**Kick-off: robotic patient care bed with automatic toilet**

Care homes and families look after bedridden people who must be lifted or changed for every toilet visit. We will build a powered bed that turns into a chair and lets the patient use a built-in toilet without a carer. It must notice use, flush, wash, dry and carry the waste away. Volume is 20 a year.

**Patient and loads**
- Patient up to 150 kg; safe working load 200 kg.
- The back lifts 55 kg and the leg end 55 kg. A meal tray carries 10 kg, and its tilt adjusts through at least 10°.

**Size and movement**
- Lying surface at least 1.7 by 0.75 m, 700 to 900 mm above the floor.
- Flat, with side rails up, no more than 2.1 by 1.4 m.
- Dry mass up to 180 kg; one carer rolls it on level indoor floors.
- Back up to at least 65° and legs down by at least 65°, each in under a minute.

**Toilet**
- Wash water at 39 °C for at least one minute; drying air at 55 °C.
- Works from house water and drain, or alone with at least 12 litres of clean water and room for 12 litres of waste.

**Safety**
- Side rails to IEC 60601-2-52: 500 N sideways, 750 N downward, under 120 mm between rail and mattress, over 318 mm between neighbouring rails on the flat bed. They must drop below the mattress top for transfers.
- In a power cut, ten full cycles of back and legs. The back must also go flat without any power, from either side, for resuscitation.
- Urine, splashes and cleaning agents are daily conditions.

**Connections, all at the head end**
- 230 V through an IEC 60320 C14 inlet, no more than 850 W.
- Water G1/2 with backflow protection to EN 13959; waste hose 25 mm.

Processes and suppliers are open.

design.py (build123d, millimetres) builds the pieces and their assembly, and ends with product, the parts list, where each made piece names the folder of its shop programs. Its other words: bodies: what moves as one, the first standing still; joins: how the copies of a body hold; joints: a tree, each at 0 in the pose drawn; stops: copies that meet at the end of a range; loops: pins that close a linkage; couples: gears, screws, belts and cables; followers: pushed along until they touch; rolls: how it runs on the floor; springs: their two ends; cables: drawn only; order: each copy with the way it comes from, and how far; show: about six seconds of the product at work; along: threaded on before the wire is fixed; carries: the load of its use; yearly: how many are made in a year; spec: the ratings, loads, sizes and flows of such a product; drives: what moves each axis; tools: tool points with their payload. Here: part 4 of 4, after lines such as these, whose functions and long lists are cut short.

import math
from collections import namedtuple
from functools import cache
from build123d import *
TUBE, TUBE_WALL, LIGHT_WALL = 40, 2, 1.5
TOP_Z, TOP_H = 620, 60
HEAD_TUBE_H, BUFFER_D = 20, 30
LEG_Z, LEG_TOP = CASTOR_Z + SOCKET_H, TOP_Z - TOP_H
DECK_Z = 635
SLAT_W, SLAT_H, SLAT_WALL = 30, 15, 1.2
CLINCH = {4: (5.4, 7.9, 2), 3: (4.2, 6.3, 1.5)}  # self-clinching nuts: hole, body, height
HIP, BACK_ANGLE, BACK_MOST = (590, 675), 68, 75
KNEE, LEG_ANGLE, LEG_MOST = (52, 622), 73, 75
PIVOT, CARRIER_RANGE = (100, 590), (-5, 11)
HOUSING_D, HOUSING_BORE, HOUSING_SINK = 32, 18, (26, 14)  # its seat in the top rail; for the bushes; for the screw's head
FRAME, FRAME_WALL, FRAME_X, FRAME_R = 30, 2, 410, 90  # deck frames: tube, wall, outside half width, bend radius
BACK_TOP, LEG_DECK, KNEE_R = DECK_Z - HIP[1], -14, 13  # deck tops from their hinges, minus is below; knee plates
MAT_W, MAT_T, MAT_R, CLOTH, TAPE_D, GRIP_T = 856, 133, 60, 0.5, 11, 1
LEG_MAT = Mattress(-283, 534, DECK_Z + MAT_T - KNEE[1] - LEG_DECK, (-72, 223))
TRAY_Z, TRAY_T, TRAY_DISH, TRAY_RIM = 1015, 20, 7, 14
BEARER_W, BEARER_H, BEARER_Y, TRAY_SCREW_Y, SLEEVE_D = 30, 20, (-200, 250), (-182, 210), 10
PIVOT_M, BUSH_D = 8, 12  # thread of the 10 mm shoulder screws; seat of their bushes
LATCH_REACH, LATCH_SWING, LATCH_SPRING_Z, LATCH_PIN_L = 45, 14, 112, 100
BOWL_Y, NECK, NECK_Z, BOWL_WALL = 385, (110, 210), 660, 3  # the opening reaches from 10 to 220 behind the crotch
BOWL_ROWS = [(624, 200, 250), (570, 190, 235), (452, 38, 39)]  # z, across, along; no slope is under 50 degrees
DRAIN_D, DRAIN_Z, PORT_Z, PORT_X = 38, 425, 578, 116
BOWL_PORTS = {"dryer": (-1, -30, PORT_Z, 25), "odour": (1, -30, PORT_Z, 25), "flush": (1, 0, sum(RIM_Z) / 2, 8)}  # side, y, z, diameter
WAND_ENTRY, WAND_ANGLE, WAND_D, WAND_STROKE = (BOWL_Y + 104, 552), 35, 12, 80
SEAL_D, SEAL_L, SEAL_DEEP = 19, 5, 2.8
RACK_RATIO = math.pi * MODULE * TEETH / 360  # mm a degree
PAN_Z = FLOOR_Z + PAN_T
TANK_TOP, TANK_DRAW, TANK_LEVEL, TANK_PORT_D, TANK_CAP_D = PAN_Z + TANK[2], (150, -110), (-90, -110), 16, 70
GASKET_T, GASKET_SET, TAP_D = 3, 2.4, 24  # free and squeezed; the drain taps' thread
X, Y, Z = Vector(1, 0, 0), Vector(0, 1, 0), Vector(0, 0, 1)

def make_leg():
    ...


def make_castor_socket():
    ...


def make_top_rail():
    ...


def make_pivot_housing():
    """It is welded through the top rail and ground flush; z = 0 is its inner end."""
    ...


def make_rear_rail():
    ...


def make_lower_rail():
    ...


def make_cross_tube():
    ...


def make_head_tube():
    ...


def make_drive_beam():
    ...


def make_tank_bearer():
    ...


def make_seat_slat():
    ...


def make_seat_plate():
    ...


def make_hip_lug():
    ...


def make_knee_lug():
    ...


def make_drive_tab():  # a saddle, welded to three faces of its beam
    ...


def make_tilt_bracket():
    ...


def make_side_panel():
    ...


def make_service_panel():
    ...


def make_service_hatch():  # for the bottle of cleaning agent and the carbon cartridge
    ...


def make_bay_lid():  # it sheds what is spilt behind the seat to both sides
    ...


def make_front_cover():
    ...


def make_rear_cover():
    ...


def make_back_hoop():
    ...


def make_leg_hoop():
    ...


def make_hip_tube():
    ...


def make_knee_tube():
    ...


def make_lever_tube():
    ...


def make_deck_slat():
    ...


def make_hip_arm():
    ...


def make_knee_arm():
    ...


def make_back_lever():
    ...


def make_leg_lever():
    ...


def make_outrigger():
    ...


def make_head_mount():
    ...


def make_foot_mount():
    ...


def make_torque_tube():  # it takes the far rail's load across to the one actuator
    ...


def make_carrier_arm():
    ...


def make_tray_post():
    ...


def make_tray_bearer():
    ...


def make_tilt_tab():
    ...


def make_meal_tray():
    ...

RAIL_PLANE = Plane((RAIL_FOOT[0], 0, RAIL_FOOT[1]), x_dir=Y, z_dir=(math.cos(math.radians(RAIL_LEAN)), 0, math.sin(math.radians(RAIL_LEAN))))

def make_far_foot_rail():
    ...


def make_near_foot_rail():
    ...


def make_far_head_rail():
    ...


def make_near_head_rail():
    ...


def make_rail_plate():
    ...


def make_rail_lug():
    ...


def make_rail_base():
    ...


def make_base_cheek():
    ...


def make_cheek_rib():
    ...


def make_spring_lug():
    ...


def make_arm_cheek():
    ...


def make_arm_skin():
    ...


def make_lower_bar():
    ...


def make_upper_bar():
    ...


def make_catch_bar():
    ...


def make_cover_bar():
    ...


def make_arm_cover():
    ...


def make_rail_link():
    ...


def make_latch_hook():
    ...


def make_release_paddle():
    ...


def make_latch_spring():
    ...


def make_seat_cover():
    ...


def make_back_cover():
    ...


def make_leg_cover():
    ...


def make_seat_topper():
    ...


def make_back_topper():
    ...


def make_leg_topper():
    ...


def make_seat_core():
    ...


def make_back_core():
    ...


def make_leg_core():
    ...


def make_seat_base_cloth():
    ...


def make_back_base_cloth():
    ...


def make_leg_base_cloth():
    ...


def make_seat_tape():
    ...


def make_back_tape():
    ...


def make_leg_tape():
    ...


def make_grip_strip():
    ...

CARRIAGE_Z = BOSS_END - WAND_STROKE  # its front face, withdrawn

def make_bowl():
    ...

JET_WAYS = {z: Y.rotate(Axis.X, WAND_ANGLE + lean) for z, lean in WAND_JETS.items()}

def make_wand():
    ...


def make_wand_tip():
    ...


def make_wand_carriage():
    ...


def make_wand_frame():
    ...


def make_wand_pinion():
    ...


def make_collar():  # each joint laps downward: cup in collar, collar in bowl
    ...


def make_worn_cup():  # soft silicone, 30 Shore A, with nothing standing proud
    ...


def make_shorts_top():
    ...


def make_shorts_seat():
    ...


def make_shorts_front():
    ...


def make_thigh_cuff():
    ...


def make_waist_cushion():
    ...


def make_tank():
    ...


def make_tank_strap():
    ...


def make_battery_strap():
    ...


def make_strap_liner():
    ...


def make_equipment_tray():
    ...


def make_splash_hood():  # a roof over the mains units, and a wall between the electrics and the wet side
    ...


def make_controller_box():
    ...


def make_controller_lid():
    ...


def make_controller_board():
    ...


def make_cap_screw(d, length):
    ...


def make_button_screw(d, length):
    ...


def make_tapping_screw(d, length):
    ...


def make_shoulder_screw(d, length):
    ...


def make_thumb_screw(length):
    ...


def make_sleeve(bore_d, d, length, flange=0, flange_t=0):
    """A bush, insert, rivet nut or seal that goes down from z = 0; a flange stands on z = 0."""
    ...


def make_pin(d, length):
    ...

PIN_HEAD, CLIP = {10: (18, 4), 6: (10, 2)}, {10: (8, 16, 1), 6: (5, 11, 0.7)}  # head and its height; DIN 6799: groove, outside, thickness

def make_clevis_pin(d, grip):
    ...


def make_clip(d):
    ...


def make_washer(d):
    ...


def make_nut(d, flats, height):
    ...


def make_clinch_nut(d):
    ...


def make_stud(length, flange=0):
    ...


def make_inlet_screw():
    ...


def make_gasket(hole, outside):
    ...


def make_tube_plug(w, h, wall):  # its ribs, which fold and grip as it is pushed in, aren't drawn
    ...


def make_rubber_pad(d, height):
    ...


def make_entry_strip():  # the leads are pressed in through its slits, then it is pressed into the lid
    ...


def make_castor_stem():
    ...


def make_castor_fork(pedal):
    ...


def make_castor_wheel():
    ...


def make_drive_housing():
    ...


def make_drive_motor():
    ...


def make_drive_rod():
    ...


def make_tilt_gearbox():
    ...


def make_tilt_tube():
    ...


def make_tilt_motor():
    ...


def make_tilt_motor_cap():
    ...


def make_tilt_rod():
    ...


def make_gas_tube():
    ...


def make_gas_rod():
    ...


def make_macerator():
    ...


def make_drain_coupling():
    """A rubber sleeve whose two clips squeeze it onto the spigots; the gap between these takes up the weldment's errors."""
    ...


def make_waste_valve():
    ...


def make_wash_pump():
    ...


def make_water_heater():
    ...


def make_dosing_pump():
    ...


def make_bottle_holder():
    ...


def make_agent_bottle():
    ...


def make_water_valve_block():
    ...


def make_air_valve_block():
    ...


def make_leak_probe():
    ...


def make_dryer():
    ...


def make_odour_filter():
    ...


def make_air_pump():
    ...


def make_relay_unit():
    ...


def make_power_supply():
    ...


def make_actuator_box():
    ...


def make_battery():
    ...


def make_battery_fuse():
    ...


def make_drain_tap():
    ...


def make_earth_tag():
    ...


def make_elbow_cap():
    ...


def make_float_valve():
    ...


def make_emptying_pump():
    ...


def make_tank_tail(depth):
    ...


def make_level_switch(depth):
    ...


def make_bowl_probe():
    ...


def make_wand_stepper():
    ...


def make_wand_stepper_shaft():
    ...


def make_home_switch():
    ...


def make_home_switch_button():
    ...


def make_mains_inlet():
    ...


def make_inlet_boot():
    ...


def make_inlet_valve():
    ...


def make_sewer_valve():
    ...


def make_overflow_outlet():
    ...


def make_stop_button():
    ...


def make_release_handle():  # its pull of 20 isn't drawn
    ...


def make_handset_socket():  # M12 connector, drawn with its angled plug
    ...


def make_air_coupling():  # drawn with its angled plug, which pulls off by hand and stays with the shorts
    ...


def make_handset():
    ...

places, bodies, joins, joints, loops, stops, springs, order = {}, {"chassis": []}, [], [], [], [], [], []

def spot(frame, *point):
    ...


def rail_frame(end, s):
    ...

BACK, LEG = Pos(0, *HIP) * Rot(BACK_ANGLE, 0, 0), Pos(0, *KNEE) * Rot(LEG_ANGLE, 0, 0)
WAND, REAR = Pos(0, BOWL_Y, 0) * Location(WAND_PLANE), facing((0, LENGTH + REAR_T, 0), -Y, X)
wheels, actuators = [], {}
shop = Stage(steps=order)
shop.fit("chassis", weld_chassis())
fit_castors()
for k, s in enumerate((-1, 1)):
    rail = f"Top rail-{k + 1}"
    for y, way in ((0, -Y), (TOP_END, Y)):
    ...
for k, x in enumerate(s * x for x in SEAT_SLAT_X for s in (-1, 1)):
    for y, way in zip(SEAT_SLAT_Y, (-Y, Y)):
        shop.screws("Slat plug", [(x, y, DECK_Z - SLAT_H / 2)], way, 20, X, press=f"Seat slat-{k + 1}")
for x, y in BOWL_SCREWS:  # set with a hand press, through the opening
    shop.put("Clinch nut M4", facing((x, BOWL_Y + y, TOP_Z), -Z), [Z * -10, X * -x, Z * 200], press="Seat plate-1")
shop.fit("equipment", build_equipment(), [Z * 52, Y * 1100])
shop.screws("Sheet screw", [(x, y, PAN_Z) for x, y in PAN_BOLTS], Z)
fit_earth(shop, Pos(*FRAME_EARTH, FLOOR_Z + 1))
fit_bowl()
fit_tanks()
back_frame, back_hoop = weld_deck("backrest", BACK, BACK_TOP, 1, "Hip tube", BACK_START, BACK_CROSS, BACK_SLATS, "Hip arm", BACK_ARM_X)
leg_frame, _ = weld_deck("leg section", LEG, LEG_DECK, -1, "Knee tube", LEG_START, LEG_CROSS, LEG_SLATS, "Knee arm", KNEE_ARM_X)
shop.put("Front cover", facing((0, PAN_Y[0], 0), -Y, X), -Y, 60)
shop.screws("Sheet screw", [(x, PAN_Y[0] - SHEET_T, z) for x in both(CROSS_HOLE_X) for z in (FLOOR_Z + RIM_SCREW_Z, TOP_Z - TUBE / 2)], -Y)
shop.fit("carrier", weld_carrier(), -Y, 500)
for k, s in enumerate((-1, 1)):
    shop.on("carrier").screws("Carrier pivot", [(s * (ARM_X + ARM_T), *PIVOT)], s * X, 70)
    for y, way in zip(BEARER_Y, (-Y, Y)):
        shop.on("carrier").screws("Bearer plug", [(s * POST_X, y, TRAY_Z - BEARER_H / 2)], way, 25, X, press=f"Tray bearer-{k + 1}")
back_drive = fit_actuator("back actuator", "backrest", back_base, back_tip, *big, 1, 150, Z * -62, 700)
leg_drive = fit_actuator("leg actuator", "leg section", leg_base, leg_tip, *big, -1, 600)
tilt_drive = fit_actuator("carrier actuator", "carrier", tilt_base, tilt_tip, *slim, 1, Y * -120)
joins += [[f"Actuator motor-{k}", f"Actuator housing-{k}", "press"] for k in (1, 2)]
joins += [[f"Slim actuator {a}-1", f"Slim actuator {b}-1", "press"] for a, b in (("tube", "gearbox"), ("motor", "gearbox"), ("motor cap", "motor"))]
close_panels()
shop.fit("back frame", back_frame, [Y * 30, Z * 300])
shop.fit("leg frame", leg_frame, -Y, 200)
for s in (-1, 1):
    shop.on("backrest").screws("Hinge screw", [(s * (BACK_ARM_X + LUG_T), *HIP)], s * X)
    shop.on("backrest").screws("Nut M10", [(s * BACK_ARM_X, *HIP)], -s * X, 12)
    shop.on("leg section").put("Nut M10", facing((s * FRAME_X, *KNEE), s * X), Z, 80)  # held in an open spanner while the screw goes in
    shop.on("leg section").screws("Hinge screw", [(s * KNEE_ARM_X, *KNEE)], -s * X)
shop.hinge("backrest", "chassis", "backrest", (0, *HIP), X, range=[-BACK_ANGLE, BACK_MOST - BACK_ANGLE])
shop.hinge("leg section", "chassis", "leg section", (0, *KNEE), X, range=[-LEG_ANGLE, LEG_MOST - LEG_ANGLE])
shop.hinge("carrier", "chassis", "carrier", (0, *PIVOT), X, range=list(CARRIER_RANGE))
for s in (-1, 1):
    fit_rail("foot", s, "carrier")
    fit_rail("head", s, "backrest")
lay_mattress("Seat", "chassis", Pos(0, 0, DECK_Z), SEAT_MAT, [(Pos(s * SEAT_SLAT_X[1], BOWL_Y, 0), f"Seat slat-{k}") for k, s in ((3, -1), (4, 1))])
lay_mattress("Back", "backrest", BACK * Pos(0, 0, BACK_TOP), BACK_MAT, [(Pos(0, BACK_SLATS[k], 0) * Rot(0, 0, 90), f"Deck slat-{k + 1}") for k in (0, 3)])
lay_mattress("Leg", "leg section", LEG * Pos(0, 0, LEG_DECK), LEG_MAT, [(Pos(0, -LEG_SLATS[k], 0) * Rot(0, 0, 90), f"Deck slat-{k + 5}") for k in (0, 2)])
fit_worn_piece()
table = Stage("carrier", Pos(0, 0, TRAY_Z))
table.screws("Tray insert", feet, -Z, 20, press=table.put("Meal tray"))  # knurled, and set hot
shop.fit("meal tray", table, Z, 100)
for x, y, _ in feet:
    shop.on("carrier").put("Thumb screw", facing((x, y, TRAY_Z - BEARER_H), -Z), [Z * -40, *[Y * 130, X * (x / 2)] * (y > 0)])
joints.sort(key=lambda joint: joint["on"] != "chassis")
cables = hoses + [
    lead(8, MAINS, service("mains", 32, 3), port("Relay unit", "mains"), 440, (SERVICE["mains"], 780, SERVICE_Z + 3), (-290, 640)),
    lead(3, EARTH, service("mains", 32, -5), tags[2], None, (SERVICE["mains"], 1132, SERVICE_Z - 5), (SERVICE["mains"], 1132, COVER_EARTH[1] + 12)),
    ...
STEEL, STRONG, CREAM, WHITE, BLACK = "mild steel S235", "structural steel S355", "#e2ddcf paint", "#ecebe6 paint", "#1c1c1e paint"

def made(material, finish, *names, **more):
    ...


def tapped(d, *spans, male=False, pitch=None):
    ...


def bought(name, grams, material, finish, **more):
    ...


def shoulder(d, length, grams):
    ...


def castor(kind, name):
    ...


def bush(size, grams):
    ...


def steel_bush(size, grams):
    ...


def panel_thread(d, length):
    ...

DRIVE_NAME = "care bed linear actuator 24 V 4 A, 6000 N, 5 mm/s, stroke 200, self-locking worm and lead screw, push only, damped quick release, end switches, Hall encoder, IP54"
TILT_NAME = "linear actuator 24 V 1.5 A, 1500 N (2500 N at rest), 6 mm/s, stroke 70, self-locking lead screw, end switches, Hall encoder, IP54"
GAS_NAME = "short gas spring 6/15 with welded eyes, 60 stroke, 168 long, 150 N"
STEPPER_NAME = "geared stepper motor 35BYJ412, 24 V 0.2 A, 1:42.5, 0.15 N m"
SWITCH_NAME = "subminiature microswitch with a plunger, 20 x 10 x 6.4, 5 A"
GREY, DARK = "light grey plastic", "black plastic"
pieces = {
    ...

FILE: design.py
    **made(STRONG, WHITE, "Carrier arm", "Torque tube", "Rail plate", "Rail lug", "Arm cheek", "Lower bar", "Upper bar"),
    **made(STRONG, BLACK, "Rail link", "Catch bar"),
    **made(STRONG, "zinc steel", "Latch hook"),
    **made("aluminium 5052-H32", CREAM, "Front cover", "Rear cover", "Bay lid"),
    **made("ABS", "#2a2326 plastic", "Side panel", "Service panel", "Service hatch"),
    **made("ABS", "#f1eeec plastic", "Meal tray"),
    **made("HDPE", "#d3cdb9 plastic", "Near foot rail", "Far foot rail", "Near head rail", "Far head rail"),
    **made("HDPE", "#e8e6dc plastic", "Tank"),
    **made("PA12", "#b3202f plastic", "Release paddle"),
    **made("spring steel", "blackened steel", "Latch spring"),
    **made("fabric", "#f0efed cloth", "Seat cover", "Back cover", "Leg cover", "Seat base cloth", "Back base cloth", "Leg base cloth"),
    **made("foam", "#e9dfb4 foam", "Seat core", "Back core", "Leg core", "Seat topper", "Back topper", "Leg topper"),
    **made("PA12", "white plastic", "Bowl", "Wand carriage", "Wand frame", "Wand pinion"),
    **made("PA12", GREY, "Controller box"),
    **made("fabric", "#17171a cloth", "Shorts top", "Shorts seat", "Shorts front"),
    **made("PVC", "#17171a plastic", "Thigh cuff", "Waist cushion"),
    **made("silicone", "grey rubber", "Worn cup", "Collar"),
    **made("stainless steel 316", "stainless steel", "Wand", "Wand tip"),
    **made("stainless steel 304", "stainless steel", "Tank strap", "Battery strap"),
    **made("aluminium 5052-H32", "aluminium", "Equipment tray", "Splash hood", "Controller lid"),
    **made("FR4", "green plastic", "Controller board"),
    **{part + " tape": bought("mattress binding tape 35 mm with cord, by the metre", 45, "fabric", "#ebe5d8 cloth") for part in ("Seat", "Back", "Leg")},
    "Grip strip": bought("hook-and-loop tape 25 mm, a pair: self-adhesive hook side, sew-on loop side", 6, "fabric", "white cloth"),
    **castor("Castor", "hospital swivel castor 125 x 32, M12 x 25, 150 kg"),
    **castor("Brake castor", "hospital swivel castor 125 x 32, M12 x 25, total brake, 150 kg"),
    "Actuator housing": bought(DRIVE_NAME, 963, "aluminium and zinc", GREY),
    "Actuator motor": bought(DRIVE_NAME, 525, "steel", GREY),
    "Actuator rod": bought(DRIVE_NAME, 652, "stainless steel", "chrome"),
    "Slim actuator gearbox": bought(TILT_NAME, 260, "zinc", "#5c5c60 paint"),
    "Slim actuator tube": bought(TILT_NAME, 270, "aluminium", "aluminium"),
    "Slim actuator motor": bought(TILT_NAME, 480, "steel", "black paint"),
    "Slim actuator motor cap": bought(TILT_NAME, 30, "zinc", "zinc steel"),
    "Slim actuator rod": bought(TILT_NAME, 240, "stainless steel", "aluminium"),
    "Gas spring tube": bought(GAS_NAME, 70, "steel", "black paint"),
    "Gas spring rod": bought(GAS_NAME, 28, "steel", "blackened steel"),
    "Macerator": bought("macerator pump 24 V 190 W, 38 mm inlet, 25 mm outlet with non-return valve", 2500, "polypropylene", DARK),
    "Drain coupling": bought("flexible rubber coupling for 38 mm waste pipe, with two stainless worm-drive clips", 100, "rubber EPDM", "black rubber"),
    "Waste valve": bought("motorised three-way ball valve DN25, 24 V 5 W, spring return to the tank", 750, "PVC", "grey plastic"),
    "Wash pump": bought("diaphragm water pump 24 V 40 W, 5 l/min, 3 bar, with pressure switch", 620, "polypropylene", DARK),
    "Water heater": bought("open-outlet water heater 1.2 l, 230 V 500 W, with thermistor, thermostat and thermal fuse, IPX4", 1100, "stainless steel", "stainless steel"),
    "Dosing pump": bought("peristaltic dosing pump 24 V 5 W, with check valve and injection tee", 260, "ABS", "blue plastic"),
    "Bottle holder": bought("spring bottle holder for 88 mm", 90, "polypropylene", DARK),
    "Agent bottle": bought("1 l bottle of cleaning agent with dip tube", 80, "HDPE", "white plastic"),
    "Water valve block": bought("manifold with two solenoid valves 24 V 5 W, normally shut, one with a flow regulator 0.8 l/min", 420, "PA6", "blue plastic"),
    "Air valve block": bought("manifold with three 3/2 solenoid valves 24 V 2 W, venting, a relief valve 5 kPa and a pressure sensor 0 to 10 kPa", 360, "aluminium", "aluminium"),
    "Air pump": bought("diaphragm air pump 24 V 10 W, 12 l/min", 280, "ABS", DARK),
    "Dryer": bought("warm air blower 24 V 100 W, ceramic heater with thermistor, thermostat and thermal fuse, non-return flap in its outlet", 380, "PBT-GF30 V0", DARK),
    "Odour filter": bought("odour extractor, fan 24 V 3 W with carbon cartridge and float trap", 420, "ABS", "grey plastic"),
    "Leak probe": bought("leak probe with two electrodes", 25, "ABS", "white plastic"),
    "Relay unit": bought("enclosed relay unit, IP54: residual-current breaker 10 mA, stop contactor 24 V 25 A, three relays 24 V 16 A, solid-state relay 230 V 10 A, fuses and terminals", 820, "PC V0", GREY),
    "Power supply": bought("enclosed medical power supply 230 V to 24 V 300 W, IEC 60601, IP54", 1000, "aluminium", "aluminium"),
    "Actuator box": bought("actuator control box 24 V, three channels of 6 A with position interlocks and overcurrent cut-off, charger and keyed sockets, IPX6", 850, "PC-ABS V0", GREY),
    "Battery": bought("sealed lead battery 12 V 7 Ah", 2200, "ABS", DARK),
    "Battery fuse": bought("blade fuse 20 A in a holder with an adhesive foot", 12, "PA6 V0", DARK),
    "Earth tag": bought("ring terminal M4 with toothed ring, for the earth wire", 2, "brass", "brass"),
    "Float valve": bought("70 mm snap-in tank cap with float valve, solenoid valve 24 V 5 W, normally shut, and 13 mm tail", 220, "polypropylene", "blue plastic"),
    "Elbow cap": bought("70 mm snap-in tank cap with 25 mm elbow", 80, "polypropylene", DARK),
    "Emptying pump": bought("submersible waste water pump 24 V 60 W, 20 l/min, on a 70 mm snap-in tank cap with 25 mm elbow", 520, "polypropylene", DARK),
    "Suction tail": bought("snap-in tank elbow 8 mm with dip tube", 25, "polypropylene", "blue plastic"),
    "Vent tail": bought("snap-in tank elbow 8 mm", 12, "polypropylene", DARK),
    "Low level switch": bought("snap-in float level switch, stem 190", 35, "polypropylene", "white plastic"),
    "High level switch": bought("snap-in float level switch, stem 60", 22, "polypropylene", "white plastic"),
    "Drain tap": bought("tank tap with ball valve DN18, M24 x 2 and 25 mm tail", 70, "PVC", "grey plastic", threads=tapped(TAP_D, ((0, 0, 0), (0, 0, 10)), male=True, pitch=2)),
    "Tap nut": bought("plastic back nut M24 x 2", 5, "PVC", "grey plastic", threads=tapped(TAP_D, ((0, 0, 0), (0, 0, 6)), pitch=2)),
    **{kind + " gasket": bought(f"flat gasket {size} x 3, soft", g, "rubber EPDM", "black rubber") for kind, size, g in (("Tap", "24 x 38", 2.4), ("Cap", "70 x 82", 5), ("Port", "16 x 23", 0.8))},
    "Wetness probe": bought("potted wetness probe 12 mm, two electrodes", 15, "stainless steel", "stainless steel"),
    "Optical probe": bought("potted reflective optical sensor 12 mm, 5 V", 15, "stainless steel", "stainless steel"),
    "Wand seal": bought("rod seal 12 x 19 x 5", 2, "rubber EPDM", "black rubber"),
    "Wand stepper": bought(STEPPER_NAME, 80, "steel", "zinc steel"),
    "Wand stepper shaft": bought(STEPPER_NAME, 4, "brass", "brass"),
    "Home switch": bought(SWITCH_NAME, 2, "PBT", DARK),
    "Home switch button": bought(SWITCH_NAME, 0.06, "PBT", "red plastic"),
    "Mains inlet": bought("IEC 60320 C14 inlet 10 A with two-pole switch and fuse 230 V 6.3 A, screwed", 30, "PA6 V0", DARK),
    "Inlet boot": bought("insulating boot for a switched IEC inlet", 12, "rubber", "black rubber"),
    "Inlet valve": bought("bulkhead ball valve G1/2 with double check valve (EN 13959) and 13 mm tail", 220, "brass", "chrome"),
    "Sewer valve": bought("bulkhead ball valve DN25 with 25 mm tails", 180, "PVC", "grey plastic"),
    "Overflow outlet": bought("bulkhead hose connector DN25 with 25 mm tails", 90, "PVC", "grey plastic"),
    "Stop button": bought("latching red mushroom stop button for a 22 mm hole, two NC contacts 24 V 3 A", 60, "PA6", "red plastic", threads=panel_thread(22, 14)),
    "Release handle": bought("red pull handle for a 22 mm hole, with Bowden cable", 90, "PA6", "red plastic", threads=panel_thread(22, 14)),
    "Air coupling": bought("three-way quick coupling for 6 mm tubes, for a 22 mm hole, with angled plug", 35, "acetal", "white plastic", threads=panel_thread(22, 14)),
    "Handset socket": bought("M12 panel socket, 8 pins, M16 x 1.5, with angled plug, IP67", 30, "brass and TPU", DARK, threads=panel_thread(16, 12)),
    "Panel nut": bought("panel nut M22 x 1.5", 4, "PA6", DARK, threads=tapped(22, ((0, 0, 0), (0, 0, 6)), pitch=1.5)),
    "Socket nut": bought("lock nut M16 x 1.5", 2, "PA6", DARK, threads=tapped(16, ((0, 0, 0), (0, 0, 5)), pitch=1.5)),
    "Bed handset": bought("backlit ten-key handset with stop key and hook", 220, "ABS", GREY),
    "Toilet handset": bought("backlit ten-key handset with serial line, 5 V, lamps and hook", 220, "ABS", "white plastic"),
    "Entry strip": bought("slit cable entry strip for nine leads of 4 to 5 mm, cut-out 152 x 18, 1 mm panel", 22, "rubber EPDM", "black rubber"),
    "Rubber pad": bought("self-adhesive rubber buffer 24 x 5", 3, "rubber", "black rubber"),
    "Frame buffer": bought("conical rubber buffer 30 x 25", 18, "rubber", "black rubber"),
    "Rail plug": bought("ribbed tube plug 40 x 60", 12, "LDPE", "#e2ddcf plastic"),
    "Rear rail plug": bought("ribbed tube plug 40 x 40", 8, "LDPE", "#e2ddcf plastic"),
    "Head tube plug": bought("ribbed tube plug 40 x 20", 5, "LDPE", "#e2ddcf plastic"),
    "Bearer plug": bought("ribbed tube plug 30 x 20", 4, "LDPE", "white plastic"),
    "Slat plug": bought("ribbed tube plug 30 x 15", 2.5, "LDPE", "#e2ddcf plastic"),
    "Bearer sleeve": bought("steel spacer sleeve 10 x 6.4 x 20", 7, "mild steel", WHITE),
    "Strap liner": bought("self-adhesive foam tape 25 x 3", 1.5, "foam", "black foam"),
    "Carrier bush": steel_bush("16 x 18 x 12, flange 24", 6.29),
    "Hinge bush": bush("12 x 14 x 9, flange 20", 0.8),
    "Rail bush": steel_bush("10 x 12 x 7, flange 18", 2.87),
    "Hinge screw": shoulder(12, 16, 39),
    "Carrier pivot": shoulder(16, 30, 92),
    "Rail pivot": shoulder(10, 10, 20.4),
    "Link pivot": shoulder(10, 16, 24),
    "Upper spring pivot": shoulder(6, 20, 8),
    "Lower spring pivot": shoulder(6, 10, 6),
    **{f"Clevis pin {d}x{grip}": bought(f"headed pin {d} mm, grip {grip}, with a groove for an E-clip, zinc-plated", g, "free-cutting steel", "zinc steel")
       for d, grip, g in ((10, 28, 28), (6, 28, 8), (6, 22, 7))},
    **{f"Clip {d}": {"bought": f"DIN6799 {CLIP[d][0]}"} for d in CLIP},

    **{f"Washer {d}": {"bought": f"ISO7089 M{d}"} for d in CLIP},
    "Washer 12": {"bought": "ISO7089 M12", "material": "stainless steel 316", "finish": "stainless steel"},
    "Weld nut": bought("hexagon weld nut DIN929 M5", 2, "mild steel", WHITE, threads=tapped(5, ((0, 0, 0), (0, 0, 4)))),
    **{f"Nut M{d}": {"bought": f"ISO4035 M{d}"} for d in (5, 8, 10)},  # they lock the shoulder screws in the tapped plates
    **{f"Clinch nut M{d}": {"bought": f"CLINCH M{d}"} for d in CLINCH},
    "Clinch stud": {"bought": "STUD M4x10"},
    "Weld stud": bought("weld stud M4 x 8, ISO 13918 PT, steel 4.8, copper plated", 0.8, STEEL, "copper plated steel", threads=tapped(4, ((0, 0, 2), (0, 0, 8)), male=True)),
    "Earth nut": {"bought": "ISO10511 M4"},
    "Spring spacer": bought("round spacer 12 long, bore 6.2, outside 10, nylon", 0.7, "PA6", "white plastic"),
    "Latch pin": bought("hardened dowel pin 8 m6 x 100, steel, ISO 8734", 39, "bearing steel 100Cr6", "steel"),
    "Rivet nut": bought("rivet nut M6, flat head, knurled, for plastics", 4, "steel", "zinc steel", threads=tapped(6, ((0, 0, 1), (0, 0, -15)))),
    "Tray insert": {"bought": "INSERT M6x10"},
    **{name: bought(f"knurled thumb screw DIN464 M6 x {length}", g, "stainless steel", "stainless steel", threads=tapped(6, ((0, 0, 0), (0, 0, -length)), male=True))
       for name, length, g in (("Thumb screw", 30, 28), ("Hatch screw", 16, 25))},
    "Screw M6x12 with thread lock": {"bought": "ISO4762 M6x12"},
    "Screw M6x16 with thread lock": {"bought": "ISO7380 M6x16"},
    "Screw M4x8 with nylon patch": {"bought": "ISO7380 M4x8"},  # liquid thread lock would crack the units' ABS feet
    "Screw M4x10 with thread lock": {"bought": "ISO7380 M4x10"},
    "Inlet screw": {"bought": "ISO10642 M3x8"},
    "Sheet screw": {"bought": "TAPPING 4.2x9.5"},
    "Panel screw": {"bought": "TAPPING 4.2x9.5", "finish": "blackened steel"},
    "Plastic screw": {"bought": "TAPPING 3.5x13"},
    "Board screw": {"bought": "TAPPING 2.9x9.5"},
    "Switch screw": {"bought": "ISO4762 M2x16"},
    "Switch nut": {"bought": "ISO4032 M2"},
}


if __name__ == "__main__":
    assembly = Compound(children=[
        *[place * make_leg() for place in places["Leg"]],  # Leg
        *[place * make_castor_socket() for place in places["Castor socket"]],  # Castor socket
        *[place * make_top_rail() for place in places["Top rail"]],  # Top rail
        *[place * make_rear_rail() for place in places["Rear rail"]],  # Rear rail
        *[place * make_lower_rail() for place in places["Lower rail"]],  # Lower rail
        *[place * make_cross_tube() for place in places["Cross tube"]],  # Cross tube
        *[place * make_head_tube() for place in places["Head tube"]],  # Head tube
        *[place * make_drive_beam() for place in places["Drive beam"]],  # Drive beam
        *[place * make_tank_bearer() for place in places["Tank bearer"]],  # Tank bearer
        *[place * make_seat_slat() for place in places["Seat slat"]],  # Seat slat
        *[place * make_seat_plate() for place in places["Seat plate"]],  # Seat plate
        *[place * make_hip_lug() for place in places["Hip lug"]],  # Hip lug
        *[place * make_knee_lug() for place in places["Knee lug"]],  # Knee lug
        *[place * make_pivot_housing() for place in places["Pivot housing"]],  # Pivot housing
        *[place * make_drive_tab() for place in places["Drive tab"]],  # Drive tab
        *[place * make_tilt_bracket() for place in places["Tilt bracket"]],  # Tilt bracket
        *[place * make_back_hoop() for place in places["Back hoop"]],  # Back hoop
        *[place * make_leg_hoop() for place in places["Leg hoop"]],  # Leg hoop
        *[place * make_hip_tube() for place in places["Hip tube"]],  # Hip tube
        *[place * make_knee_tube() for place in places["Knee tube"]],  # Knee tube
        *[place * make_lever_tube() for place in places["Lever tube"]],  # Lever tube
        *[place * make_deck_slat() for place in places["Deck slat"]],  # Deck slat
        *[place * make_hip_arm() for place in places["Hip arm"]],  # Hip arm
        *[place * make_knee_arm() for place in places["Knee arm"]],  # Knee arm
        *[place * make_back_lever() for place in places["Back lever"]],  # Back lever
        *[place * make_leg_lever() for place in places["Leg lever"]],  # Leg lever
        *[place * make_head_mount() for place in places["Head mount"]],  # Head mount
        *[place * make_foot_mount() for place in places["Foot mount"]],  # Foot mount
        *[place * make_tray_post() for place in places["Tray post"]],  # Tray post
        *[place * make_tray_bearer() for place in places["Tray bearer"]],  # Tray bearer
        *[place * make_tilt_tab() for place in places["Tilt tab"]],  # Tilt tab
        *[place * make_rail_lug() for place in places["Rail lug"]],  # Rail lug
        *[place * make_rail_base() for place in places["Rail base"]],  # Rail base
        *[place * make_base_cheek() for place in places["Base cheek"]],  # Base cheek
        *[place * make_cheek_rib() for place in places["Cheek rib"]],  # Cheek rib
        *[place * make_spring_lug() for place in places["Spring lug"]],  # Spring lug
        *[place * make_arm_skin() for place in places["Arm skin"]],  # Arm skin
        *[place * make_cover_bar() for place in places["Cover bar"]],  # Cover bar
        *[place * make_arm_cover() for place in places["Arm cover"]],  # Arm cover
        *[place * make_rail_link() for place in places["Rail link"]],  # Rail link
        *[place * make_outrigger() for place in places["Outrigger"]],  # Outrigger
        *[place * make_carrier_arm() for place in places["Carrier arm"]],  # Carrier arm
        *[place * make_torque_tube() for place in places["Torque tube"]],  # Torque tube
        *[place * make_rail_plate() for place in places["Rail plate"]],  # Rail plate
        *[place * make_arm_cheek() for place in places["Arm cheek"]],  # Arm cheek
        *[place * make_lower_bar() for place in places["Lower bar"]],  # Lower bar
        *[place * make_upper_bar() for place in places["Upper bar"]],  # Upper bar
        *[place * make_catch_bar() for place in places["Catch bar"]],  # Catch bar
        *[place * make_latch_hook() for place in places["Latch hook"]],  # Latch hook
        *[place * make_front_cover() for place in places["Front cover"]],  # Front cover
        *[place * make_rear_cover() for place in places["Rear cover"]],  # Rear cover
        *[place * make_bay_lid() for place in places["Bay lid"]],  # Bay lid
        *[place * make_side_panel() for place in places["Side panel"]],  # Side panel
        *[place * make_service_panel() for place in places["Service panel"]],  # Service panel
        *[place * make_service_hatch() for place in places["Service hatch"]],  # Service hatch
        *[place * make_meal_tray() for place in places["Meal tray"]],  # Meal tray
        *[place * make_near_foot_rail() for place in places["Near foot rail"]],  # Near foot rail
        *[place * make_far_foot_rail() for place in places["Far foot rail"]],  # Far foot rail
        *[place * make_near_head_rail() for place in places["Near head rail"]],  # Near head rail
        *[place * make_far_head_rail() for place in places["Far head rail"]],  # Far head rail
        *[place * make_tank() for place in places["Tank"]],  # Tank
        *[place * make_release_paddle() for place in places["Release paddle"]],  # Release paddle
        *[place * make_latch_spring() for place in places["Latch spring"]],  # Latch spring
        *[place * make_seat_cover() for place in places["Seat cover"]],  # Seat cover
        *[place * make_back_cover() for place in places["Back cover"]],  # Back cover
        *[place * make_leg_cover() for place in places["Leg cover"]],  # Leg cover
        *[place * make_seat_base_cloth() for place in places["Seat base cloth"]],  # Seat base cloth
        *[place * make_back_base_cloth() for place in places["Back base cloth"]],  # Back base cloth
        *[place * make_leg_base_cloth() for place in places["Leg base cloth"]],  # Leg base cloth
        *[place * make_seat_core() for place in places["Seat core"]],  # Seat core
        *[place * make_back_core() for place in places["Back core"]],  # Back core
        *[place * make_leg_core() for place in places["Leg core"]],  # Leg core
        *[place * make_seat_topper() for place in places["Seat topper"]],  # Seat topper
        *[place * make_back_topper() for place in places["Back topper"]],  # Back topper
        *[place * make_leg_topper() for place in places["Leg topper"]],  # Leg topper
        *[place * make_bowl() for place in places["Bowl"]],  # Bowl
        *[place * make_wand_carriage() for place in places["Wand carriage"]],  # Wand carriage
        *[place * make_wand_frame() for place in places["Wand frame"]],  # Wand frame
        *[place * make_wand_pinion() for place in places["Wand pinion"]],  # Wand pinion
        *[place * make_controller_box() for place in places["Controller box"]],  # Controller box
        *[place * make_worn_cup() for place in places["Worn cup"]],  # Worn cup
        *[place * make_shorts_top() for place in places["Shorts top"]],  # Shorts top
        *[place * make_shorts_seat() for place in places["Shorts seat"]],  # Shorts seat
        *[place * make_shorts_front() for place in places["Shorts front"]],  # Shorts front
        *[place * make_thigh_cuff() for place in places["Thigh cuff"]],  # Thigh cuff
        *[place * make_waist_cushion() for place in places["Waist cushion"]],  # Waist cushion
        *[place * make_collar() for place in places["Collar"]],  # Collar
        *[place * make_wand() for place in places["Wand"]],  # Wand
        *[place * make_wand_tip() for place in places["Wand tip"]],  # Wand tip
        *[place * make_tank_strap() for place in places["Tank strap"]],  # Tank strap
        *[place * make_battery_strap() for place in places["Battery strap"]],  # Battery strap
        *[place * make_equipment_tray() for place in places["Equipment tray"]],  # Equipment tray
        *[place * make_splash_hood() for place in places["Splash hood"]],  # Splash hood
        *[place * make_controller_lid() for place in places["Controller lid"]],  # Controller lid
        *[place * make_controller_board() for place in places["Controller board"]],  # Controller board
        *[place * make_seat_tape() for place in places["Seat tape"]],  # Seat tape
        *[place * make_back_tape() for place in places["Back tape"]],  # Back tape
        *[place * make_leg_tape() for place in places["Leg tape"]],  # Leg tape
        *[place * make_grip_strip() for place in places["Grip strip"]],  # Grip strip
        *[place * make_castor_stem() for place in places["Castor stem"]],  # Castor stem
        *[place * make_castor_fork(False) for place in places["Castor fork"]],  # Castor fork
        *[place * make_castor_wheel() for place in places["Castor wheel"]],  # Castor wheel
        *[place * make_castor_stem() for place in places["Brake castor stem"]],  # Brake castor stem
        *[place * make_castor_fork(True) for place in places["Brake castor fork"]],  # Brake castor fork
        *[place * make_castor_wheel() for place in places["Brake castor wheel"]],  # Brake castor wheel
        *[place * make_drive_housing() for place in places["Actuator housing"]],  # Actuator housing
        *[place * make_drive_motor() for place in places["Actuator motor"]],  # Actuator motor
        *[place * make_drive_rod() for place in places["Actuator rod"]],  # Actuator rod
        *[place * make_tilt_gearbox() for place in places["Slim actuator gearbox"]],  # Slim actuator gearbox
        *[place * make_tilt_tube() for place in places["Slim actuator tube"]],  # Slim actuator tube
        *[place * make_tilt_motor() for place in places["Slim actuator motor"]],  # Slim actuator motor
        *[place * make_tilt_motor_cap() for place in places["Slim actuator motor cap"]],  # Slim actuator motor cap
        *[place * make_tilt_rod() for place in places["Slim actuator rod"]],  # Slim actuator rod
        *[place * make_gas_tube() for place in places["Gas spring tube"]],  # Gas spring tube
        *[place * make_gas_rod() for place in places["Gas spring rod"]],  # Gas spring rod
        *[place * make_macerator() for place in places["Macerator"]],  # Macerator
        *[place * make_drain_coupling() for place in places["Drain coupling"]],  # Drain coupling
        *[place * make_waste_valve() for place in places["Waste valve"]],  # Waste valve
        *[place * make_wash_pump() for place in places["Wash pump"]],  # Wash pump
        *[place * make_water_heater() for place in places["Water heater"]],  # Water heater
        *[place * make_dosing_pump() for place in places["Dosing pump"]],  # Dosing pump
        *[place * make_bottle_holder() for place in places["Bottle holder"]],  # Bottle holder
        *[place * make_agent_bottle() for place in places["Agent bottle"]],  # Agent bottle
        *[place * make_water_valve_block() for place in places["Water valve block"]],  # Water valve block
        *[place * make_air_valve_block() for place in places["Air valve block"]],  # Air valve block
        *[place * make_air_pump() for place in places["Air pump"]],  # Air pump
        *[place * make_dryer() for place in places["Dryer"]],  # Dryer
        *[place * make_odour_filter() for place in places["Odour filter"]],  # Odour filter
        *[place * make_leak_probe() for place in places["Leak probe"]],  # Leak probe
        *[place * make_relay_unit() for place in places["Relay unit"]],  # Relay unit
        *[place * make_power_supply() for place in places["Power supply"]],  # Power supply
        *[place * make_actuator_box() for place in places["Actuator box"]],  # Actuator box
        *[place * make_battery() for place in places["Battery"]],  # Battery
        *[place * make_battery_fuse() for place in places["Battery fuse"]],  # Battery fuse
        *[place * make_earth_tag() for place in places["Earth tag"]],  # Earth tag
        *[place * make_float_valve() for place in places["Float valve"]],  # Float valve
        *[place * make_elbow_cap() for place in places["Elbow cap"]],  # Elbow cap
        *[place * make_emptying_pump() for place in places["Emptying pump"]],  # Emptying pump
        *[place * make_tank_tail(205) for place in places["Suction tail"]],  # Suction tail
        *[place * make_tank_tail(14) for place in places["Vent tail"]],  # Vent tail
        *[place * make_level_switch(190) for place in places["Low level switch"]],  # Low level switch
        *[place * make_level_switch(60) for place in places["High level switch"]],  # High level switch
        *[place * make_drain_tap() for place in places["Drain tap"]],  # Drain tap
        *[place * make_nut(TAP_D, 32, 6) for place in places["Tap nut"]],  # Tap nut
        *[place * make_gasket(TAP_D, 38) for place in places["Tap gasket"]],  # Tap gasket
        *[place * make_gasket(TANK_CAP_D, 82) for place in places["Cap gasket"]],  # Cap gasket
        *[place * make_gasket(TANK_PORT_D, 23) for place in places["Port gasket"]],  # Port gasket
        *[place * make_bowl_probe() for place in places["Wetness probe"]],  # Wetness probe
        *[place * make_bowl_probe() for place in places["Optical probe"]],  # Optical probe
        *[place * make_sleeve(WAND_D - 0.6, SEAL_D + 0.6, SEAL_L) for place in places["Wand seal"]],  # Wand seal
        *[place * make_wand_stepper() for place in places["Wand stepper"]],  # Wand stepper
        *[place * make_wand_stepper_shaft() for place in places["Wand stepper shaft"]],  # Wand stepper shaft
        *[place * make_home_switch() for place in places["Home switch"]],  # Home switch
        *[place * make_home_switch_button() for place in places["Home switch button"]],  # Home switch button
        *[place * make_mains_inlet() for place in places["Mains inlet"]],  # Mains inlet
        *[place * make_inlet_boot() for place in places["Inlet boot"]],  # Inlet boot
        *[place * make_inlet_valve() for place in places["Inlet valve"]],  # Inlet valve
        *[place * make_sewer_valve() for place in places["Sewer valve"]],  # Sewer valve
        *[place * make_overflow_outlet() for place in places["Overflow outlet"]],  # Overflow outlet
        *[place * make_stop_button() for place in places["Stop button"]],  # Stop button
        *[place * make_release_handle() for place in places["Release handle"]],  # Release handle
        *[place * make_air_coupling() for place in places["Air coupling"]],  # Air coupling
        *[place * make_handset_socket() for place in places["Handset socket"]],  # Handset socket
        *[place * make_nut(22, 27, 6) for place in places["Panel nut"]],  # Panel nut
        *[place * make_nut(16, 20, 5) for place in places["Socket nut"]],  # Socket nut
        *[place * make_handset() for place in places["Bed handset"]],  # Bed handset
        *[place * make_handset() for place in places["Toilet handset"]],  # Toilet handset
        *[place * make_entry_strip() for place in places["Entry strip"]],  # Entry strip
        *[place * make_rubber_pad(24, 5) for place in places["Rubber pad"]],  # Rubber pad
        *[place * make_rubber_pad(BUFFER_D, DECK_Z - FRAME - LEG_TOP - HEAD_TUBE_H) for place in places["Frame buffer"]],  # Frame buffer
        *[place * make_tube_plug(TUBE, TOP_H, TUBE_WALL) for place in places["Rail plug"]],  # Rail plug
        *[place * make_tube_plug(TUBE, TUBE, TUBE_WALL) for place in places["Rear rail plug"]],  # Rear rail plug
        *[place * make_tube_plug(TUBE, HEAD_TUBE_H, LIGHT_WALL) for place in places["Head tube plug"]],  # Head tube plug
        *[place * make_tube_plug(BEARER_W, BEARER_H, LIGHT_WALL) for place in places["Bearer plug"]],  # Bearer plug
        *[place * make_tube_plug(SLAT_W, SLAT_H, SLAT_WALL) for place in places["Slat plug"]],  # Slat plug
        *[place * make_sleeve(6.4, SLEEVE_D, BEARER_H) for place in places["Bearer sleeve"]],  # Bearer sleeve
        *[place * make_strap_liner() for place in places["Strap liner"]],  # Strap liner
        *[place * make_sleeve(16.04, HOUSING_BORE, 11, 24, 1) for place in places["Carrier bush"]],  # Carrier bush
        *[place * make_sleeve(12.04, 14, 8, 20, 1) for place in places["Hinge bush"]],  # Hinge bush
        *[place * make_sleeve(10.03, BUSH_D, 6, 18, 1) for place in places["Rail bush"]],  # Rail bush
        *[place * make_shoulder_screw(12, 16) for place in places["Hinge screw"]],  # Hinge screw
        *[place * make_shoulder_screw(16, 30) for place in places["Carrier pivot"]],  # Carrier pivot
        *[place * make_shoulder_screw(10, 10) for place in places["Rail pivot"]],  # Rail pivot
        *[place * make_shoulder_screw(10, 16) for place in places["Link pivot"]],  # Link pivot
        *[place * make_shoulder_screw(6, 20) for place in places["Upper spring pivot"]],  # Upper spring pivot
        *[place * make_shoulder_screw(6, 10) for place in places["Lower spring pivot"]],  # Lower spring pivot
        *[place * make_clevis_pin(10, 28.2) for place in places["Clevis pin 10x28"]],  # Clevis pin 10x28
        *[place * make_clevis_pin(6, 28.2) for place in places["Clevis pin 6x28"]],  # Clevis pin 6x28
        *[place * make_clevis_pin(6, 21.8) for place in places["Clevis pin 6x22"]],  # Clevis pin 6x22
        *[place * make_clip(10) for place in places["Clip 10"]],  # Clip 10
        *[place * make_clip(6) for place in places["Clip 6"]],  # Clip 6
        *[place * make_washer(10) for place in places["Washer 10"]],  # Washer 10
        *[place * make_washer(6) for place in places["Washer 6"]],  # Washer 6
        *[place * make_washer(12) for place in places["Washer 12"]],  # Washer 12
        *[place * make_nut(5, 10, 4) for place in places["Weld nut"]],  # Weld nut
        *[place * make_nut(5, 8, 2.5) for place in places["Nut M5"]],  # Nut M5
        *[place * make_nut(8, 13, 4) for place in places["Nut M8"]],  # Nut M8
        *[place * make_nut(10, 16, 5) for place in places["Nut M10"]],  # Nut M10
        *[place * make_clinch_nut(4) for place in places["Clinch nut M4"]],  # Clinch nut M4
        *[place * make_clinch_nut(3) for place in places["Clinch nut M3"]],  # Clinch nut M3
        *[place * make_stud(10) for place in places["Clinch stud"]],  # Clinch stud
        *[place * make_stud(8, 5.5) for place in places["Weld stud"]],  # Weld stud
        *[place * make_nut(4, 7, 5) for place in places["Earth nut"]],  # Earth nut
        *[place * make_sleeve(6.2, 10, 12) for place in places["Spring spacer"]],  # Spring spacer
        *[place * make_pin(8, LATCH_PIN_L) for place in places["Latch pin"]],  # Latch pin
        *[place * make_sleeve(6, 9, 15, 13, 1) for place in places["Rivet nut"]],  # Rivet nut
        *[place * make_sleeve(6, 7, 10) for place in places["Tray insert"]],  # Tray insert
        *[place * make_thumb_screw(30) for place in places["Thumb screw"]],  # Thumb screw
        *[place * make_thumb_screw(16) for place in places["Hatch screw"]],  # Hatch screw
        *[place * make_cap_screw(6, 12) for place in places["Screw M6x12 with thread lock"]],  # Screw M6x12 with thread lock
        *[place * make_button_screw(6, 16) for place in places["Screw M6x16 with thread lock"]],  # Screw M6x16 with thread lock
        *[place * make_button_screw(4, 8) for place in places["Screw M4x8 with nylon patch"]],  # Screw M4x8 with nylon patch
        *[place * make_button_screw(4, 10) for place in places["Screw M4x10 with thread lock"]],  # Screw M4x10 with thread lock
        *[place * make_inlet_screw() for place in places["Inlet screw"]],  # Inlet screw
        *[place * make_tapping_screw(4.2, 9.5) for place in places["Sheet screw"]],  # Sheet screw
        *[place * make_tapping_screw(4.2, 9.5) for place in places["Panel screw"]],  # Panel screw
        *[place * make_tapping_screw(3.5, 13) for place in places["Plastic screw"]],  # Plastic screw
        *[place * make_tapping_screw(2.9, 9.5) for place in places["Board screw"]],  # Board screw
        *[place * make_cap_screw(2, 16) for place in places["Switch screw"]],  # Switch screw
        *[place * make_nut(2, 4, 1.6) for place in places["Switch nut"]],  # Switch nut
    ])

LEAST_LEVER = 0.118  # metres: the shortest arm on which a deck actuator pushes
product = {
    "name": "Robotic patient care bed with automatic toilet",
    "yearly": 20,
    "pieces": pieces,
    "bodies": bodies,
    "joins": joins,
    "joints": joints,
    "loops": loops,
    "stops": stops,
    "springs": springs,
    "couples": [{"follows": "wand", "drive": "wand pinion", "ratio": RACK_RATIO, "between": ["Wand carriage-1", "Wand pinion-1"]}],
    "followers": [{"joint": "home switch", "between": ["Home switch button-1", "Wand carriage-1"], "toward": 1}],
    "rolls": {"along": [0, 1, 0], "wheels": wheels},
    "drives": [  # "brake": the actuators have none, their worms and lead screws lock themselves
        {"joint": "backrest", "by": back_drive, "rated": 6000 * LEAST_LEVER, "peak": 6000 * LEAST_LEVER, "speed": 1.8, "brake": True},
        {"joint": "leg section", "by": leg_drive, "rated": 6000 * LEAST_LEVER, "peak": 6000 * LEAST_LEVER, "speed": 1.8, "brake": True},
        {"joint": "carrier", "by": tilt_drive, "rated": 330, "peak": 330, "speed": 1.4, "brake": True},
        {"joint": "wand pinion", "by": ["Wand stepper-1", "Wand stepper shaft-1"], "rated": 0.13, "peak": 0.15, "speed": 85},
    ],
    "tools": [
        {"on": "Back cover-1", "at": spot(BACK, 0, 350, BACK_TOP + MAT_T), "payload_kg": 55},
        {"on": "Leg cover-1", "at": spot(LEG, 0, -275, LEG_DECK + LEG_MAT.thick), "payload_kg": 55},
        {"on": "Meal tray-1", "at": [0, 0, TRAY_Z + TRAY_T - TRAY_DISH], "payload_kg": 10},
    ],
    "cables": cables,
    "order": order,
    "carries": [{"on": ["Seat slat-1", "Seat slat-2", "Seat slat-3", "Seat slat-4"], "newtons": 2000}],
    "show": [
        {"move": {"backrest": -BACK_ANGLE, "leg section": -LEG_ANGLE}, "seconds": 2},
        {"move": {"wand pinion": 335}, "seconds": 0.6},
        {"move": {"wand pinion": 0}, "seconds": 0.6},
        {"move": {"backrest": 0, "leg section": 0}, "seconds": 2},
        {"move": {"carrier": CARRIER_RANGE[1]}, "seconds": 0.6},
        {"move": {"carrier": 0}, "seconds": 0.6},
    ],
    "spec": {
        "grams": 135000,
        "volts": 230,
        "watts": 850,
        "hot": {"Water heater-1": 39, "Dryer-1": 55},  # the water and the air that they give; their elements run hotter
        "loads": [  # the rails' proof loads of IEC 60601-2-52
            *[{"on": name + "-1", "newtons": 500, "way": [s, 0, 0]} for s, name in ((-1, "Near foot rail"), (1, "Far foot rail"), (1, "Far head rail"))],
            {"on": "Far foot rail-1", "newtons": 750, "way": [0, 0, -1], "at": spot(rail_frame("foot", 1) * Location(RAIL_PLANE), -128, 272, 0)},
        ],
        "flows": [
            {"of": "water", "bar": 3, "in": spot(WAND, 23, 0, CARRIAGE_Z - 20), "out": spot(WAND, *[Z * z + way * 7 for z, way in JET_WAYS.items()][0]), "bore": 1.2},
            {"of": "water", "bar": 1, "in": [PORT_X - 2, BOWL_Y, BOWL_PORTS["flush"][2]], "out": [0, BOWL_Y, PORT_Z], "bore": 1.2},
            {"of": "water", "bar": 0, "in": [0, BOWL_Y, BOWL_ROWS[2][0] + 30], "out": [0, BOWL_Y + 85, PAN_Z + 35], "bore": 18},
        ],
    },
}
